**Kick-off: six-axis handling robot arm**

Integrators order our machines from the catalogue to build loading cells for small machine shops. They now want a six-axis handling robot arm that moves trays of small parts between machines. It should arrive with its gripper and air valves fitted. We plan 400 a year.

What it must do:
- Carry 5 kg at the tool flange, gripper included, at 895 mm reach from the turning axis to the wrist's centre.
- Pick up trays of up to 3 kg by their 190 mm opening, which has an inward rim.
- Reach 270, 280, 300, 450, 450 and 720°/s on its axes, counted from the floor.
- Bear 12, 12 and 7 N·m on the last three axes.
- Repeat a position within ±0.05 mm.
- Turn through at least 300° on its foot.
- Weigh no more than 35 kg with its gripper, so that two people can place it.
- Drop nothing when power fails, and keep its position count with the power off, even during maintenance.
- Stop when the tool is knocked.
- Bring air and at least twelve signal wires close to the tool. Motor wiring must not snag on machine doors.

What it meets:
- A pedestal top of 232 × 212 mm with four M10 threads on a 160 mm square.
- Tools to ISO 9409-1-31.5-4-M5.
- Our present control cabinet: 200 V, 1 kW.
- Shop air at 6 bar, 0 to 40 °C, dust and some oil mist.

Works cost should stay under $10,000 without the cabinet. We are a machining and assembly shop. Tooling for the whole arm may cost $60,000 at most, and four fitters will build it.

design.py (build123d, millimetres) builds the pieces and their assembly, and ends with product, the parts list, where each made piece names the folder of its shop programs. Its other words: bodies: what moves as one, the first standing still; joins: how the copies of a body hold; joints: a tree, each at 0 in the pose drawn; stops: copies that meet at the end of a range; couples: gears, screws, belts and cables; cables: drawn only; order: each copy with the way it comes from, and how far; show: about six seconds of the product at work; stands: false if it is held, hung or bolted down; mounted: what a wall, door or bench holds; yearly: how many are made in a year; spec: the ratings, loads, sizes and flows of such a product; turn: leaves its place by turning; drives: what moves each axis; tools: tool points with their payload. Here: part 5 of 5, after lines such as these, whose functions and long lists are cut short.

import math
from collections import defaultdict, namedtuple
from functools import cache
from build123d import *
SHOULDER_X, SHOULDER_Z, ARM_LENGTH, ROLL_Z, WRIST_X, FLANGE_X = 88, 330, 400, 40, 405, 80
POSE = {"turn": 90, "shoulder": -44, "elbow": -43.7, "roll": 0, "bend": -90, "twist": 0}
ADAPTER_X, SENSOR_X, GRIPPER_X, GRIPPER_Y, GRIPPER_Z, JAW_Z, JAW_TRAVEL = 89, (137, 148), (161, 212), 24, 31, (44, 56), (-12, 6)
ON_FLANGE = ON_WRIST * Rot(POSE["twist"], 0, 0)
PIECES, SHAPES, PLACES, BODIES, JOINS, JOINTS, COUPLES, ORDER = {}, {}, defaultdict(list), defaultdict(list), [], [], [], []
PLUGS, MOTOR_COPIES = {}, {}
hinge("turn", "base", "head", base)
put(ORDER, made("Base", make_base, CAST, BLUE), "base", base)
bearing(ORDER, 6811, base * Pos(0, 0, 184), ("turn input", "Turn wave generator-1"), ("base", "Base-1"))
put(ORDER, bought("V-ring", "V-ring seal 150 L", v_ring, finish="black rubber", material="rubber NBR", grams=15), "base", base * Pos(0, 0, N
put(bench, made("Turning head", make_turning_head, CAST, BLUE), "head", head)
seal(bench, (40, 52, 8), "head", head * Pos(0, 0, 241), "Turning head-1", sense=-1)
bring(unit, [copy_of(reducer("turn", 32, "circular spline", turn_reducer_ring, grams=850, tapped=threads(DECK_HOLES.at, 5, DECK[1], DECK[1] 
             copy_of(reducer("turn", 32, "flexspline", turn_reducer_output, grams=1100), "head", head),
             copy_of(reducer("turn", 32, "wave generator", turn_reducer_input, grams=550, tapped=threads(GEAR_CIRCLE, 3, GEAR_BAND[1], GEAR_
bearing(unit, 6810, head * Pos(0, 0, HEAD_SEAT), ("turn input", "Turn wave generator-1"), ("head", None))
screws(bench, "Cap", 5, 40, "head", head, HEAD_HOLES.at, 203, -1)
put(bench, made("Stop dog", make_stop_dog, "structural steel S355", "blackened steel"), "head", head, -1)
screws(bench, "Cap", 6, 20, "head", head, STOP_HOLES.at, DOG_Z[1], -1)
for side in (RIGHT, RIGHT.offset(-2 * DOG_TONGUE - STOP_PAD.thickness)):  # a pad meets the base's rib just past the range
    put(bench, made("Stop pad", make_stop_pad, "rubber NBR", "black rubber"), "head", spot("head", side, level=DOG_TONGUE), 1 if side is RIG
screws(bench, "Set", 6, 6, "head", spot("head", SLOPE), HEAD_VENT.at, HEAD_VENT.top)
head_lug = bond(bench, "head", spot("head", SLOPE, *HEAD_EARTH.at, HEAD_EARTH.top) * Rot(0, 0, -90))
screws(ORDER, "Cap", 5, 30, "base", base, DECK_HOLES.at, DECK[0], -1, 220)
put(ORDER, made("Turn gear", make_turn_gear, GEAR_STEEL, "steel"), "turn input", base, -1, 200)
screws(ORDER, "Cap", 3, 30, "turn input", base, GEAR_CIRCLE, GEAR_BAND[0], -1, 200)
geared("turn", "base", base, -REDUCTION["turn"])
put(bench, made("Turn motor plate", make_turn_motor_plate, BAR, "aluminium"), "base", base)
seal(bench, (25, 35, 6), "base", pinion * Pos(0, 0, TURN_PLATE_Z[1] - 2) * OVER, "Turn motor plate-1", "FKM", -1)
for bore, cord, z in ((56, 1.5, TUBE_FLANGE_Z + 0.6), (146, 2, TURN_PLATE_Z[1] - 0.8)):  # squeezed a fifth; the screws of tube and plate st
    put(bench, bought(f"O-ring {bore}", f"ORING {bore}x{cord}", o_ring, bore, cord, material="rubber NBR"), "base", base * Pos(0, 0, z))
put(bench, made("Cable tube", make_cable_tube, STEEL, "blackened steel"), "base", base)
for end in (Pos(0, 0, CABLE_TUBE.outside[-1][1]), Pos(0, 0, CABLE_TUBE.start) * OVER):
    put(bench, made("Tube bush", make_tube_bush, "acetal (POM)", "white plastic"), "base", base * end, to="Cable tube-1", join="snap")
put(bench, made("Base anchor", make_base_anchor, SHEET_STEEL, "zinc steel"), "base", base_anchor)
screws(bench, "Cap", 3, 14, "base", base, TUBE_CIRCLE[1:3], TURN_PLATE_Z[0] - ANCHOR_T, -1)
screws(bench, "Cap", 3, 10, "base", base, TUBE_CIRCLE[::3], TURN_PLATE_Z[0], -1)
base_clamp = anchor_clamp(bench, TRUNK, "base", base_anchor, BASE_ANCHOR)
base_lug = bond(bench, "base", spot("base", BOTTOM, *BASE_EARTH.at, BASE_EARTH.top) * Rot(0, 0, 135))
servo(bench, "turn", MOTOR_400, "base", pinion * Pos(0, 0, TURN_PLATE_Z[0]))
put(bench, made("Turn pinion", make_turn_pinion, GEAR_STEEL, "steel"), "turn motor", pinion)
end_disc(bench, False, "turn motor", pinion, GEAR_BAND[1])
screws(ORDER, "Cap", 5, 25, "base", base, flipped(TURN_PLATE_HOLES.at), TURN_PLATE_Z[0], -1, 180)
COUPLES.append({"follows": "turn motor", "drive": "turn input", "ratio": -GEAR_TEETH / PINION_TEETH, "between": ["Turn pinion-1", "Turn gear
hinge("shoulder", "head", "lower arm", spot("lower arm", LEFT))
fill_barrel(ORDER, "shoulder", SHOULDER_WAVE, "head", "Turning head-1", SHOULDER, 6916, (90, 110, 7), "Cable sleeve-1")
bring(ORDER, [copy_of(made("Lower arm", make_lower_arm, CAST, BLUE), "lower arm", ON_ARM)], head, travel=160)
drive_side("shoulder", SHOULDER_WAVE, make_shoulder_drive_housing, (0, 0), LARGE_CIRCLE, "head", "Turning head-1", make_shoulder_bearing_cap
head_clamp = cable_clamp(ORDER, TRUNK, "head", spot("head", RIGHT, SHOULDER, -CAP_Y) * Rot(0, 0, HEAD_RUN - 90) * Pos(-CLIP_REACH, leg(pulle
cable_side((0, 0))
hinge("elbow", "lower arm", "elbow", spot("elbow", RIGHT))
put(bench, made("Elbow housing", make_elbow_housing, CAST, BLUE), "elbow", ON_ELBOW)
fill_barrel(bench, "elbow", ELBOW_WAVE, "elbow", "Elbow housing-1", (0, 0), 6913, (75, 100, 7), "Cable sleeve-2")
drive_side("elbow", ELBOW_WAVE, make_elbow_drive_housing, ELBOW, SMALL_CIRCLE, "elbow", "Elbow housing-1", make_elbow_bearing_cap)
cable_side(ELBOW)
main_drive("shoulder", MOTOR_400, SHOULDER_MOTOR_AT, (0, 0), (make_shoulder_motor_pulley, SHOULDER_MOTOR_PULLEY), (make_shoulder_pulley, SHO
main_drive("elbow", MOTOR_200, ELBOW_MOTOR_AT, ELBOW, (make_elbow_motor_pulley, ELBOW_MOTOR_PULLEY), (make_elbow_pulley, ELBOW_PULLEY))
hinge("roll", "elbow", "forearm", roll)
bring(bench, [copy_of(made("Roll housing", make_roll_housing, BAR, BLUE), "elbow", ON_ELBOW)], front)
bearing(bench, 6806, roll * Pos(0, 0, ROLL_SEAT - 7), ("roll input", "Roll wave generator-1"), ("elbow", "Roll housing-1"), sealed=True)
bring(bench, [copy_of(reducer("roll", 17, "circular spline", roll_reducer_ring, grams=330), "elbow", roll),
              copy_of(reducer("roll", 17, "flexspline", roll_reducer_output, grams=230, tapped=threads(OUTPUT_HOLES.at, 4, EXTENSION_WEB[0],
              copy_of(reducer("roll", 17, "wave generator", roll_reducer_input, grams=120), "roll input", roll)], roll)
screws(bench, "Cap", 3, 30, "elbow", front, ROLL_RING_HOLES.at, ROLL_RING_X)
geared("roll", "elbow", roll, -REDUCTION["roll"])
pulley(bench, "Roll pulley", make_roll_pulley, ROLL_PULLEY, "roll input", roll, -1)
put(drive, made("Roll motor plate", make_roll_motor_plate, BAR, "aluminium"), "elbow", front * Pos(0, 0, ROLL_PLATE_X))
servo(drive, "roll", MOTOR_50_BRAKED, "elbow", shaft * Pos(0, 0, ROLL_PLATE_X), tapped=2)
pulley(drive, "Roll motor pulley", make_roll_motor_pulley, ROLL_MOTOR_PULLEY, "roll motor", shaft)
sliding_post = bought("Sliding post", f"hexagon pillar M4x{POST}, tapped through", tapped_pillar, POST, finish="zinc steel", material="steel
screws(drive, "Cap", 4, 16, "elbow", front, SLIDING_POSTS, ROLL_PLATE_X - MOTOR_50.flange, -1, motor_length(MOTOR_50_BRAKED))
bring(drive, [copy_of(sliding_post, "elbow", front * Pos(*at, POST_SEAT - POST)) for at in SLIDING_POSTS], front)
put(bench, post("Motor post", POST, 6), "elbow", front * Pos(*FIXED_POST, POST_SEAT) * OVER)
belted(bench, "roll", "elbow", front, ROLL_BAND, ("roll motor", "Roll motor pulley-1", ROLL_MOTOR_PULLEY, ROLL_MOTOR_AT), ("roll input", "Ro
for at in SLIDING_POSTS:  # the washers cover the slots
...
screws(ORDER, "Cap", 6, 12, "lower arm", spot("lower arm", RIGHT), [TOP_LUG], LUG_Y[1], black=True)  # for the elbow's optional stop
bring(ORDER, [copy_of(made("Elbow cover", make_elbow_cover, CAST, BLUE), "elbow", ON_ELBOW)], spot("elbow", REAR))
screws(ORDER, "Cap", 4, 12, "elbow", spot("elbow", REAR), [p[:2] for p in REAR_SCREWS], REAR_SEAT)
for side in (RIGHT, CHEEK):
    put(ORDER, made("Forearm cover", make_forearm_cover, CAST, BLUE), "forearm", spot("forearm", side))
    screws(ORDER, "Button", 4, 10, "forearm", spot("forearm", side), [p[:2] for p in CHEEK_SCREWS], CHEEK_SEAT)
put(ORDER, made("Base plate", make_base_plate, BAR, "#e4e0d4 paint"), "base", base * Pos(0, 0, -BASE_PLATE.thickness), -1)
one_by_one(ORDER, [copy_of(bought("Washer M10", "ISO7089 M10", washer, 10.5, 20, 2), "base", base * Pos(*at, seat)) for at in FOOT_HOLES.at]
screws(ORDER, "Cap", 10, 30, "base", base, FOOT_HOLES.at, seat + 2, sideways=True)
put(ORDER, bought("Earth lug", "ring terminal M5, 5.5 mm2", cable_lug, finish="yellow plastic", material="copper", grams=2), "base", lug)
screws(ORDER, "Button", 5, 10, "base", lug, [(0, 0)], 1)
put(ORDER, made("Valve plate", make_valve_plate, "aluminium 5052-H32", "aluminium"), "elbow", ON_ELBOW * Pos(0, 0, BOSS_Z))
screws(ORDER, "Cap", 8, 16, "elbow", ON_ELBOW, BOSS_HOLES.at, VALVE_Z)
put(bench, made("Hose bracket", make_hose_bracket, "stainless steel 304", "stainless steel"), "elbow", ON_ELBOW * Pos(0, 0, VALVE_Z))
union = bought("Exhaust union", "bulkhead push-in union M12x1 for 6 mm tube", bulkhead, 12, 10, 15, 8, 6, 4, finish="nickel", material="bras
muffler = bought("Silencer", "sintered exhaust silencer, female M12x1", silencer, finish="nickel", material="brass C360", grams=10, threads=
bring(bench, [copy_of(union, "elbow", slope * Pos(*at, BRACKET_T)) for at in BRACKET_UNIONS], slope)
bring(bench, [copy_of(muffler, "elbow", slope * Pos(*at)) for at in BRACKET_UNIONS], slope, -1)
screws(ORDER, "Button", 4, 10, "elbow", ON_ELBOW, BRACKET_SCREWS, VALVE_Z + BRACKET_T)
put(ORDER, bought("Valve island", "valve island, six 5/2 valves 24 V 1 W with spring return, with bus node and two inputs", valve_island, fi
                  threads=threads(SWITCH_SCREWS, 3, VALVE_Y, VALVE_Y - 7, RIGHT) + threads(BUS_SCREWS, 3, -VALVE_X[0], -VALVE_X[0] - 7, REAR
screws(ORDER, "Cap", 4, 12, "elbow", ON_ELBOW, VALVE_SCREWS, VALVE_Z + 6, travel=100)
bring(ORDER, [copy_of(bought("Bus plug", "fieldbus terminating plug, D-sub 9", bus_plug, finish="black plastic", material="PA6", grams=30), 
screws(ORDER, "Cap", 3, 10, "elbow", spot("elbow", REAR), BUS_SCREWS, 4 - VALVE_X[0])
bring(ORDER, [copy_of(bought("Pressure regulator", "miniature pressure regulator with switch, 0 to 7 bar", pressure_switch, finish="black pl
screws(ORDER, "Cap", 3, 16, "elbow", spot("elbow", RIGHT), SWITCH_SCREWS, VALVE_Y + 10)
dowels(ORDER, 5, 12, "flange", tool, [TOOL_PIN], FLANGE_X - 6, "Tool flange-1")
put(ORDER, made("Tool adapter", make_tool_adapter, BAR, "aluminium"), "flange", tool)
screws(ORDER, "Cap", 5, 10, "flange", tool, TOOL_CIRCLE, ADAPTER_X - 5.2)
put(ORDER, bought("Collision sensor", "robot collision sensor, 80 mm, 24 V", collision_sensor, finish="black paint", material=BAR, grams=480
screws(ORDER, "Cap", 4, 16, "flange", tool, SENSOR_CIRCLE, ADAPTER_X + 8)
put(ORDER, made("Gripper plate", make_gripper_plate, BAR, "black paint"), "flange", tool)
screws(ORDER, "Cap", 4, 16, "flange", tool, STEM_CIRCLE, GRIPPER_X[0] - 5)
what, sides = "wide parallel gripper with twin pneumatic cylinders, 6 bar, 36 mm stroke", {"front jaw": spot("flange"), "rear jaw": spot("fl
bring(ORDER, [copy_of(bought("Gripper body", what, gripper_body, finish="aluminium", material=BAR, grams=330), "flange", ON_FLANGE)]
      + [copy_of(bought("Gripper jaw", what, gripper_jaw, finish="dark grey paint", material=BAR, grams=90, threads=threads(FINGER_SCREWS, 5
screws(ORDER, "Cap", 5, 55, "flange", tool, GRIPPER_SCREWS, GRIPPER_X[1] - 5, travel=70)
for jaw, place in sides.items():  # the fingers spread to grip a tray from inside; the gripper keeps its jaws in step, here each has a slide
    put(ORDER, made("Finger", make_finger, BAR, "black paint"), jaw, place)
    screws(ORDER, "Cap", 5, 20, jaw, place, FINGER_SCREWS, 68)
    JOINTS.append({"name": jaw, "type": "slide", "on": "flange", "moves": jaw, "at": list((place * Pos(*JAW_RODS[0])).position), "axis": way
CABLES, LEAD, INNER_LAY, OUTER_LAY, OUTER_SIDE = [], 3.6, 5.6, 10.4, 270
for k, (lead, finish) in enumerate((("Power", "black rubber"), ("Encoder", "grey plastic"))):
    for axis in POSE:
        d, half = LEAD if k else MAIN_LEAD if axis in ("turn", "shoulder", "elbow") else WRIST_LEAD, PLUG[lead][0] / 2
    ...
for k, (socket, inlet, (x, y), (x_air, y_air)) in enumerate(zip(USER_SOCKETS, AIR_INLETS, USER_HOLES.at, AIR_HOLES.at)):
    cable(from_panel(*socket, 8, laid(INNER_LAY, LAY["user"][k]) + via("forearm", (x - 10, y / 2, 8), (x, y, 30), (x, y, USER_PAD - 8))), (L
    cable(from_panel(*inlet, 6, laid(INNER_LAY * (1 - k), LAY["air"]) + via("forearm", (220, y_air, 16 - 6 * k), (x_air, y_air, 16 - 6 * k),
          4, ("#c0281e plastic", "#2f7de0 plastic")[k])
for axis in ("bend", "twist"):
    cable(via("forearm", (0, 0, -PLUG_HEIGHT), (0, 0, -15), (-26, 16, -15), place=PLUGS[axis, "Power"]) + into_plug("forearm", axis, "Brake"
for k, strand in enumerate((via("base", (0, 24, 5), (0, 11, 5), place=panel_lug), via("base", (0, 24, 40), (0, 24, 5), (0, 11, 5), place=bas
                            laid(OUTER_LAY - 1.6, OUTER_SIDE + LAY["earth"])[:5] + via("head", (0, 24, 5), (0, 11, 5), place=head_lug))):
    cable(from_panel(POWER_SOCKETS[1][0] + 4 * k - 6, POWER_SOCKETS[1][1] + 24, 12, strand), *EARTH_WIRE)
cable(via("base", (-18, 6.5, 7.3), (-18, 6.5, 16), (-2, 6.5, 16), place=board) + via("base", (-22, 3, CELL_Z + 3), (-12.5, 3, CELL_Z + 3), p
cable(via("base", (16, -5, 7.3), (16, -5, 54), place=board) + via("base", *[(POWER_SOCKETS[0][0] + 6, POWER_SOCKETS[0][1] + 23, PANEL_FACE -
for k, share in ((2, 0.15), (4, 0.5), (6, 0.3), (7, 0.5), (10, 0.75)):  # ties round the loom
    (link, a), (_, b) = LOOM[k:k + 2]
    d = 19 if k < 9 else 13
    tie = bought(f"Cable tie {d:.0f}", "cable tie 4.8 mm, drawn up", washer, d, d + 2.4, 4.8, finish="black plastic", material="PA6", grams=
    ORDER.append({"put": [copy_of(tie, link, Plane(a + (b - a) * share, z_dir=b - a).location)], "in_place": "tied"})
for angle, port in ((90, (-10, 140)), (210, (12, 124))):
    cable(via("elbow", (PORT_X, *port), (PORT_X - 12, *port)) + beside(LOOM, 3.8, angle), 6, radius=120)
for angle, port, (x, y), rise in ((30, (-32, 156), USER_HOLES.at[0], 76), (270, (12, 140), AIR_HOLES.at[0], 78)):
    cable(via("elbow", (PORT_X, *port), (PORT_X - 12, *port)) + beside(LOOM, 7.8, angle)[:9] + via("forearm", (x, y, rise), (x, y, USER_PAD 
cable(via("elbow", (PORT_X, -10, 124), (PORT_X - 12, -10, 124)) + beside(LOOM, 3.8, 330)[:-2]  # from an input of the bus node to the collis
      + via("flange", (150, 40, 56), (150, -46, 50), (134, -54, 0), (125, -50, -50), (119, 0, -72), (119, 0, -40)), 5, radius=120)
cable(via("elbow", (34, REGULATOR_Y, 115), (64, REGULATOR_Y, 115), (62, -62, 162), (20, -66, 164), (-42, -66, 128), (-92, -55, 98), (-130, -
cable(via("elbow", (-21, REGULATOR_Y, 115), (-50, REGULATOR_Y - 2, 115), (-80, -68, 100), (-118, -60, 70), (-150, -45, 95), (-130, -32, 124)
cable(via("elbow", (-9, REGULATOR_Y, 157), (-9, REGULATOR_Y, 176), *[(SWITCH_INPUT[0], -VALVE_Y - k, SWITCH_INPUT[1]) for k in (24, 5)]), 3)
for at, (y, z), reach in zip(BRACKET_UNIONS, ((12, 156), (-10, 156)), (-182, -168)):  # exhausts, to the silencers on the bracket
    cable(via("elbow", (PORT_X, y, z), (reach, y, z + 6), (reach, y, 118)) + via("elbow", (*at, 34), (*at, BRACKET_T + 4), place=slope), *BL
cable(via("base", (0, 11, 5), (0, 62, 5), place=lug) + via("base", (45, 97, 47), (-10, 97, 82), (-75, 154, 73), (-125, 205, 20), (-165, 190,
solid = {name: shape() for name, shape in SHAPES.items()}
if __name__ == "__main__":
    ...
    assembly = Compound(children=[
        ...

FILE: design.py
        *[place * solid["Lip seal 75x100x7"] for place in PLACES["Lip seal 75x100x7"]],  # Lip seal 75x100x7
        PLACES["Lower arm"][0] * solid["Lower arm"],  # Lower arm-1
        PLACES["Shoulder drive housing"][0] * solid["Shoulder drive housing"],  # Shoulder drive housing-1
        *[place * solid["Spring pin 4x10"] for place in PLACES["Spring pin 4x10"]],  # Spring pin 4x10
        PLACES["Shoulder flexspline"][0] * solid["Shoulder flexspline"],  # Shoulder flexspline-1
        *[place * solid["Cap screw M6x16"] for place in PLACES["Cap screw M6x16"]],  # Cap screw M6x16
        *[place * solid["Input shaft"] for place in PLACES["Input shaft"]],  # Input shaft
        *[place * solid["Bearing 6000 inner ring"] for place in PLACES["Bearing 6000 inner ring"]],  # Bearing 6000 inner ring
        *[place * solid["Bearing 6000 outer ring"] for place in PLACES["Bearing 6000 outer ring"]],  # Bearing 6000 outer ring
        *[place * solid["Key 3x3x12"] for place in PLACES["Key 3x3x12"]],  # Key 3x3x12
        *[place * solid["Circlip 26"] for place in PLACES["Circlip 26"]],  # Circlip 26
        *[place * solid["Cap screw M4x12"] for place in PLACES["Cap screw M4x12"]],  # Cap screw M4x12
        PLACES["Shoulder wave generator"][0] * solid["Shoulder wave generator"],  # Shoulder wave generator-1
        *[place * solid["Washer M4"] for place in PLACES["Washer M4"]],  # Washer M4
        PLACES["Shoulder bearing cap"][0] * solid["Shoulder bearing cap"],  # Shoulder bearing cap-1
        *[place * solid["Shim 65"] for place in PLACES["Shim 65"]],  # Shim 65
        *[place * solid["Cable sleeve"] for place in PLACES["Cable sleeve"]],  # Cable sleeve
        PLACES["Elbow housing"][0] * solid["Elbow housing"],  # Elbow housing-1
        PLACES["Elbow circular spline"][0] * solid["Elbow circular spline"],  # Elbow circular spline-1
        PLACES["Elbow drive housing"][0] * solid["Elbow drive housing"],  # Elbow drive housing-1
        *[place * solid["Spring pin 3x10"] for place in PLACES["Spring pin 3x10"]],  # Spring pin 3x10
        PLACES["Elbow flexspline"][0] * solid["Elbow flexspline"],  # Elbow flexspline-1
        *[place * solid["Cap screw M5x16"] for place in PLACES["Cap screw M5x16"]],  # Cap screw M5x16
        PLACES["Elbow wave generator"][0] * solid["Elbow wave generator"],  # Elbow wave generator-1
        PLACES["Elbow bearing cap"][0] * solid["Elbow bearing cap"],  # Elbow bearing cap-1
        *[place * solid["Main motor plate"] for place in PLACES["Main motor plate"]],  # Main motor plate
        PLACES["Shoulder motor pulley"][0] * solid["Shoulder motor pulley"],  # Shoulder motor pulley-1
        PLACES["Shoulder pulley"][0] * solid["Shoulder pulley"],  # Shoulder pulley-1
        PLACES["Shoulder belt"][0] * solid["Shoulder belt"],  # Shoulder belt-1
        *[place * solid["Large end disc"] for place in PLACES["Large end disc"]],  # Large end disc
        PLACES["Motor 200 W stator"][0] * solid["Motor 200 W stator"],  # Motor 200 W stator-1
        PLACES["Motor 200 W rotor"][0] * solid["Motor 200 W rotor"],  # Motor 200 W rotor-1
        PLACES["Motor 200 W encoder"][0] * solid["Motor 200 W encoder"],  # Motor 200 W encoder-1
        PLACES["Motor 200 W brake"][0] * solid["Motor 200 W brake"],  # Motor 200 W brake-1
        PLACES["Elbow motor pulley"][0] * solid["Elbow motor pulley"],  # Elbow motor pulley-1
        PLACES["Elbow pulley"][0] * solid["Elbow pulley"],  # Elbow pulley-1
        PLACES["Elbow belt"][0] * solid["Elbow belt"],  # Elbow belt-1
        PLACES["Roll housing"][0] * solid["Roll housing"],  # Roll housing-1
        PLACES["Bearing 6806 inner ring"][0] * solid["Bearing 6806 inner ring"],  # Bearing 6806 inner ring-1
        PLACES["Bearing 6806 outer ring"][0] * solid["Bearing 6806 outer ring"],  # Bearing 6806 outer ring-1
        PLACES["Roll circular spline"][0] * solid["Roll circular spline"],  # Roll circular spline-1
        PLACES["Roll flexspline"][0] * solid["Roll flexspline"],  # Roll flexspline-1
        PLACES["Roll wave generator"][0] * solid["Roll wave generator"],  # Roll wave generator-1
        PLACES["Roll pulley"][0] * solid["Roll pulley"],  # Roll pulley-1
        *[place * solid["Set screw M3x6"] for place in PLACES["Set screw M3x6"]],  # Set screw M3x6
        PLACES["Roll motor plate"][0] * solid["Roll motor plate"],  # Roll motor plate-1
        PLACES["Motor 50 W braked stator"][0] * solid["Motor 50 W braked stator"],  # Motor 50 W braked stator-1
        PLACES["Motor 50 W braked rotor"][0] * solid["Motor 50 W braked rotor"],  # Motor 50 W braked rotor-1
        PLACES["Motor 50 W braked encoder"][0] * solid["Motor 50 W braked encoder"],  # Motor 50 W braked encoder-1
        PLACES["Motor 50 W braked brake"][0] * solid["Motor 50 W braked brake"],  # Motor 50 W braked brake-1
        *[place * solid["Cap screw M4x10"] for place in PLACES["Cap screw M4x10"]],  # Cap screw M4x10
        PLACES["Roll motor pulley"][0] * solid["Roll motor pulley"],  # Roll motor pulley-1
        *[place * solid["Sliding post"] for place in PLACES["Sliding post"]],  # Sliding post
        PLACES["Motor post"][0] * solid["Motor post"],  # Motor post-1
        *[place * solid["Button screw M4x16"] for place in PLACES["Button screw M4x16"]],  # Button screw M4x16
        PLACES["Roll belt"][0] * solid["Roll belt"],  # Roll belt-1
        PLACES["Clamp post"][0] * solid["Clamp post"],  # Clamp post-1
        *[place * solid["Cable clamp 15"] for place in PLACES["Cable clamp 15"]],  # Cable clamp 15
        *[place * solid["Set screw M5x5"] for place in PLACES["Set screw M5x5"]],  # Set screw M5x5
        PLACES["Extension"][0] * solid["Extension"],  # Extension-1
        PLACES["Cable support"][0] * solid["Cable support"],  # Cable support-1
        PLACES["Support bush"][0] * solid["Support bush"],  # Support bush-1
        PLACES["Forearm anchor"][0] * solid["Forearm anchor"],  # Forearm anchor-1
        PLACES["Dowel 4x10"][0] * solid["Dowel 4x10"],  # Dowel 4x10-1
        PLACES["Forearm"][0] * solid["Forearm"],  # Forearm-1
        *[place * solid["Cap screw M6x20"] for place in PLACES["Cap screw M6x20"]],  # Cap screw M6x20
        PLACES["Wrist body"][0] * solid["Wrist body"],  # Wrist body-1
        PLACES["Bend flexspline"][0] * solid["Bend flexspline"],  # Bend flexspline-1
        *[place * solid["Lip seal 56x66x5"] for place in PLACES["Lip seal 56x66x5"]],  # Lip seal 56x66x5
        PLACES["Bearing 6809 inner ring"][0] * solid["Bearing 6809 inner ring"],  # Bearing 6809 inner ring-1
        PLACES["Bearing 6809 outer ring"][0] * solid["Bearing 6809 outer ring"],  # Bearing 6809 outer ring-1
        PLACES["Bend circular spline"][0] * solid["Bend circular spline"],  # Bend circular spline-1
        PLACES["Twist collar"][0] * solid["Twist collar"],  # Twist collar-1
        PLACES["O-ring 45"][0] * solid["O-ring 45"],  # O-ring 45-1
        *[place * solid["Button screw M5x6"] for place in PLACES["Button screw M5x6"]],  # Button screw M5x6
        PLACES["Wrist nose"][0] * solid["Wrist nose"],  # Wrist nose-1
        *[place * solid["Circlip 30"] for place in PLACES["Circlip 30"]],  # Circlip 30
        *[place * solid["Bearing 6903 inner ring"] for place in PLACES["Bearing 6903 inner ring"]],  # Bearing 6903 inner ring
        *[place * solid["Bearing 6903 outer ring"] for place in PLACES["Bearing 6903 outer ring"]],  # Bearing 6903 outer ring
        *[place * solid["Shim ring"] for place in PLACES["Shim ring"]],  # Shim ring
        *[place * solid["Shim 17"] for place in PLACES["Shim 17"]],  # Shim 17
        PLACES["Bevel pinion"][0] * solid["Bevel pinion"],  # Bevel pinion-1
        PLACES["Twist wave generator"][0] * solid["Twist wave generator"],  # Twist wave generator-1
        *[place * solid["Washer M3"] for place in PLACES["Washer M3"]],  # Washer M3
        *[place * solid["Button screw M3x6"] for place in PLACES["Button screw M3x6"]],  # Button screw M3x6
        PLACES["Twist circular spline"][0] * solid["Twist circular spline"],  # Twist circular spline-1

        PLACES["Twist flexspline"][0] * solid["Twist flexspline"],  # Twist flexspline-1
        *[place * solid["Cap screw M3x25"] for place in PLACES["Cap screw M3x25"]],  # Cap screw M3x25
        PLACES["Lip seal 40x56x5"][0] * solid["Lip seal 40x56x5"],  # Lip seal 40x56x5-1
        PLACES["Tool flange"][0] * solid["Tool flange"],  # Tool flange-1
        *[place * solid["Cap screw M3x8"] for place in PLACES["Cap screw M3x8"]],  # Cap screw M3x8
        *[place * solid["Set screw M4x4"] for place in PLACES["Set screw M4x4"]],  # Set screw M4x4
        PLACES["Bend housing"][0] * solid["Bend housing"],  # Bend housing-1
        *[place * solid["Bearing 6803 inner ring"] for place in PLACES["Bearing 6803 inner ring"]],  # Bearing 6803 inner ring
        *[place * solid["Bearing 6803 outer ring"] for place in PLACES["Bearing 6803 outer ring"]],  # Bearing 6803 outer ring
        PLACES["Spacer ring"][0] * solid["Spacer ring"],  # Spacer ring-1
        PLACES["Bend shaft"][0] * solid["Bend shaft"],  # Bend shaft-1
        PLACES["Bend wave generator"][0] * solid["Bend wave generator"],  # Bend wave generator-1
        *[place * solid["Key 3x3x6"] for place in PLACES["Key 3x3x6"]],  # Key 3x3x6
        PLACES["Bend pulley"][0] * solid["Bend pulley"],  # Bend pulley-1
        *[place * solid["Cap screw M3x12"] for place in PLACES["Cap screw M3x12"]],  # Cap screw M3x12
        PLACES["Twist housing"][0] * solid["Twist housing"],  # Twist housing-1
        PLACES["Lip seal 20x30x4"][0] * solid["Lip seal 20x30x4"],  # Lip seal 20x30x4-1
        PLACES["Bevel wheel"][0] * solid["Bevel wheel"],  # Bevel wheel-1
        PLACES["Seal sleeve"][0] * solid["Seal sleeve"],  # Seal sleeve-1
        PLACES["Twist pulley"][0] * solid["Twist pulley"],  # Twist pulley-1
        PLACES["Shim 45"][0] * solid["Shim 45"],  # Shim 45-1
        *[place * solid["Wrist motor plate"] for place in PLACES["Wrist motor plate"]],  # Wrist motor plate
        *[place * solid["Motor 50 W stator"] for place in PLACES["Motor 50 W stator"]],  # Motor 50 W stator
        *[place * solid["Motor 50 W rotor"] for place in PLACES["Motor 50 W rotor"]],  # Motor 50 W rotor
        *[place * solid["Motor 50 W encoder"] for place in PLACES["Motor 50 W encoder"]],  # Motor 50 W encoder
        *[place * solid["Brake body"] for place in PLACES["Brake body"]],  # Brake body
        *[place * solid["Brake rotor"] for place in PLACES["Brake rotor"]],  # Brake rotor
        *[place * solid["Button screw M3x10"] for place in PLACES["Button screw M3x10"]],  # Button screw M3x10
        *[place * solid["Brake plug"] for place in PLACES["Brake plug"]],  # Brake plug
        *[place * solid["Brake pulley"] for place in PLACES["Brake pulley"]],  # Brake pulley
        *[place * solid["Wrist motor pulley"] for place in PLACES["Wrist motor pulley"]],  # Wrist motor pulley
        *[place * solid["Brake belt"] for place in PLACES["Brake belt"]],  # Brake belt
        *[place * solid["Button screw M4x12"] for place in PLACES["Button screw M4x12"]],  # Button screw M4x12
        PLACES["Bend belt"][0] * solid["Bend belt"],  # Bend belt-1
        PLACES["Twist belt"][0] * solid["Twist belt"],  # Twist belt-1
        *[place * solid["User socket"] for place in PLACES["User socket"]],  # User socket
        *[place * solid["Tool socket"] for place in PLACES["Tool socket"]],  # Tool socket
        *[place * solid["Air outlet"] for place in PLACES["Air outlet"]],  # Air outlet
        PLACES["Cable clamp 14"][0] * solid["Cable clamp 14"],  # Cable clamp 14-1
        PLACES["Panel gasket"][0] * solid["Panel gasket"],  # Panel gasket-1
        PLACES["Connector plate"][0] * solid["Connector plate"],  # Connector plate-1
        PLACES["Encoder socket"][0] * solid["Encoder socket"],  # Encoder socket-1
        PLACES["Controller socket"][0] * solid["Controller socket"],  # Controller socket-1
        *[place * solid["Air inlet"] for place in PLACES["Air inlet"]],  # Air inlet
        *[place * solid["Button screw M3x8"] for place in PLACES["Button screw M3x8"]],  # Button screw M3x8
        PLACES["Battery plate"][0] * solid["Battery plate"],  # Battery plate-1
        *[place * solid["Standoff"] for place in PLACES["Standoff"]],  # Standoff
        PLACES["Battery board"][0] * solid["Battery board"],  # Battery board-1
        PLACES["Battery holder"][0] * solid["Battery holder"],  # Battery holder-1
        PLACES["Battery"][0] * solid["Battery"],  # Battery-1
        *[place * solid["Button screw M4x6"] for place in PLACES["Button screw M4x6"]],  # Button screw M4x6
        PLACES["Floor gasket"][0] * solid["Floor gasket"],  # Floor gasket-1
        PLACES["Floor cover"][0] * solid["Floor cover"],  # Floor cover-1
        PLACES["Set screw M8x8"][0] * solid["Set screw M8x8"],  # Set screw M8x8-1
        PLACES["Head cover"][0] * solid["Head cover"],  # Head cover-1
        PLACES["Right arm cover"][0] * solid["Right arm cover"],  # Right arm cover-1
        *[place * solid["Button screw M5x10"] for place in PLACES["Button screw M5x10"]],  # Button screw M5x10
        PLACES["Left arm cover"][0] * solid["Left arm cover"],  # Left arm cover-1
        PLACES["Cap screw M6x12"][0] * solid["Cap screw M6x12"],  # Cap screw M6x12-1
        PLACES["Elbow cover"][0] * solid["Elbow cover"],  # Elbow cover-1
        *[place * solid["Forearm cover"] for place in PLACES["Forearm cover"]],  # Forearm cover
        PLACES["Base plate"][0] * solid["Base plate"],  # Base plate-1
        *[place * solid["Washer M10"] for place in PLACES["Washer M10"]],  # Washer M10
        *[place * solid["Cap screw M10x30"] for place in PLACES["Cap screw M10x30"]],  # Cap screw M10x30
        PLACES["Earth lug"][0] * solid["Earth lug"],  # Earth lug-1
        PLACES["Valve plate"][0] * solid["Valve plate"],  # Valve plate-1
        *[place * solid["Cap screw M8x16"] for place in PLACES["Cap screw M8x16"]],  # Cap screw M8x16
        PLACES["Hose bracket"][0] * solid["Hose bracket"],  # Hose bracket-1
        *[place * solid["Exhaust union"] for place in PLACES["Exhaust union"]],  # Exhaust union
        *[place * solid["Silencer"] for place in PLACES["Silencer"]],  # Silencer
        PLACES["Valve island"][0] * solid["Valve island"],  # Valve island-1
        PLACES["Bus plug"][0] * solid["Bus plug"],  # Bus plug-1
        PLACES["Pressure regulator"][0] * solid["Pressure regulator"],  # Pressure regulator-1
        *[place * solid["Cap screw M3x16"] for place in PLACES["Cap screw M3x16"]],  # Cap screw M3x16
        PLACES["Dowel 5x12"][0] * solid["Dowel 5x12"],  # Dowel 5x12-1
        PLACES["Tool adapter"][0] * solid["Tool adapter"],  # Tool adapter-1
        *[place * solid["Cap screw M5x10"] for place in PLACES["Cap screw M5x10"]],  # Cap screw M5x10
        PLACES["Collision sensor"][0] * solid["Collision sensor"],  # Collision sensor-1
        PLACES["Gripper plate"][0] * solid["Gripper plate"],  # Gripper plate-1
        PLACES["Gripper body"][0] * solid["Gripper body"],  # Gripper body-1
        *[place * solid["Gripper jaw"] for place in PLACES["Gripper jaw"]],  # Gripper jaw
        *[place * solid["Cap screw M5x55"] for place in PLACES["Cap screw M5x55"]],  # Cap screw M5x55
        *[place * solid["Finger"] for place in PLACES["Finger"]],  # Finger
        *[place * solid["Cap screw M5x20"] for place in PLACES["Cap screw M5x20"]],  # Cap screw M5x20
        *[place * solid["Cable tie 19"] for place in PLACES["Cable tie 19"]],  # Cable tie 19
        PLACES["Cable tie 13"][0] * solid["Cable tie 13"],  # Cable tie 13-1
    ])

# axis      whole ratio  motor rpm  reducer rpm  motor x ratio x 0.8  reducer: rated, highest average, peak
# turn          126        5660        2250            128                  99   140   281
# shoulder      128        5950        4710            130                  87   140   204
# elbow         114        5680        5050             58                  52    64   107
# roll           80        6000        3750             10.2                21    34    44
# bend           80        6000        6000             10.2                15    19    29
# twist          50        5940        6000              6.3                 7     9    23
RATINGS = {"turn": (120, 280, 270), "shoulder": (128, 204, 280), "elbow": (57, 107, 300), "roll": (12, 30, 450), "bend": (12, 23, 450), "twist": (7, 18, 720)}  # N m, N m, degrees a second

product = {
    "name": "Six-axis handling robot, 5 kg, 895 mm",
    "yearly": 400,
    "pieces": PIECES,
    "bodies": dict(BODIES),
    "joins": JOINS,
    "joints": JOINTS,
    "couples": COUPLES,
    "stops": [{"joint": jaw, "at": end, "between": [f"Gripper jaw-{k}", "Gripper body-1"]} for k, jaw in enumerate(sides, 1) for end in JAW_TRAVEL],
    "drives": [{"joint": axis, "by": MOTOR_COPIES[axis], "rated": rated, "peak": peak, "speed": speed, "brake": True, **({"with": "bend"} if axis == "twist" else {})}
               for axis, (rated, peak, speed) in RATINGS.items()]
    + [{"joint": jaw, "by": ["Gripper body-1", f"Gripper jaw-{k}"], "rated": 70, "peak": 70, "speed": 100} for k, jaw in enumerate(sides, 1)],
    "tools": [{"on": "Tool flange-1", "at": list((ON_FLANGE * Pos(FLANGE_X, 0, 0)).position), "payload_kg": 5}],

    # Supplies, all from the controller's cabinet through two differently coded 40-pole sockets. Power takes 6 x 6 poles; the encoders take 6 x 6 and the battery 2:
    #   200 V three-phase from six amplifiers, one power lead a motor: 2.8 A (8.5 peak) for axes 1 and 2, 1.6 A (5.3) for axis 3, 0.7 A (2.1) for axes 4 to 6.
    #   24 V, 1.7 A, from the brake board: two cores in each power lead; on axes 5 and 6 a jumper runs on from the motor's plug to the separate brake.
    #   5 V, 0.9 A, and serial data from the amplifiers: one encoder lead a motor. 3.6 V from the battery board keeps the encoders counting with the power off;
    #     two jumper combs on the back of the encoder socket carry it to the six leads.
    #   24 V user lines, 8 wires of 2 A and 12 of 0.5 A for the tool, and two air tubes at 6 bar, from the connector plate to the top of the forearm.
    #     The 8 wires feed the valve island's bus node, whose inputs report the collision sensor and the pressure switch; the controller stops the arm on either.
    #   Earth: one core in each power lead; wires from the power socket's earth terminal to connector plate, base and head; the lead on the foot.
    #   Fuses and breaker are in the cabinet; diodes and a resistor behind each of the battery board's two cell sockets protect the cells.
    # The stop buttons are on cabinet and pendant: their contactors cut the amplifiers and the 24 V, and the springs close all six brakes.
    "cables": CABLES,
    "order": ORDER,
    "show": [{"move": {"turn": -40, "shoulder": 75, "elbow": 35, "bend": 40, "twist": 60, "front jaw": -12, "rear jaw": -12}, "seconds": 1.5},
             {"move": {"front jaw": 6, "rear jaw": 6}, "seconds": 0.4},
             {"move": {"turn": -100, "shoulder": 35, "elbow": 45, "bend": 20, "twist": 0}, "seconds": 1.1},
             {"move": {"turn": -175, "shoulder": 70, "elbow": 65, "roll": 70, "bend": 45, "twist": -70}, "seconds": 1.4},
             {"move": {"front jaw": -12, "rear jaw": -12}, "seconds": 0.4},
             {"move": dict.fromkeys([*POSE, *sides], 0), "seconds": 1.7}],
    "stands": False,
    "mounted": ["Base plate-1"],  # the plate is part of the cell's pedestal
    "spec": {"grams": 29000 + 2650 + 2400,
             "volts": 200, "watts": 1000, "mates": [["Tool flange-1", "PCD 31.5"], ["Base-1", "holes 160"]]},
}
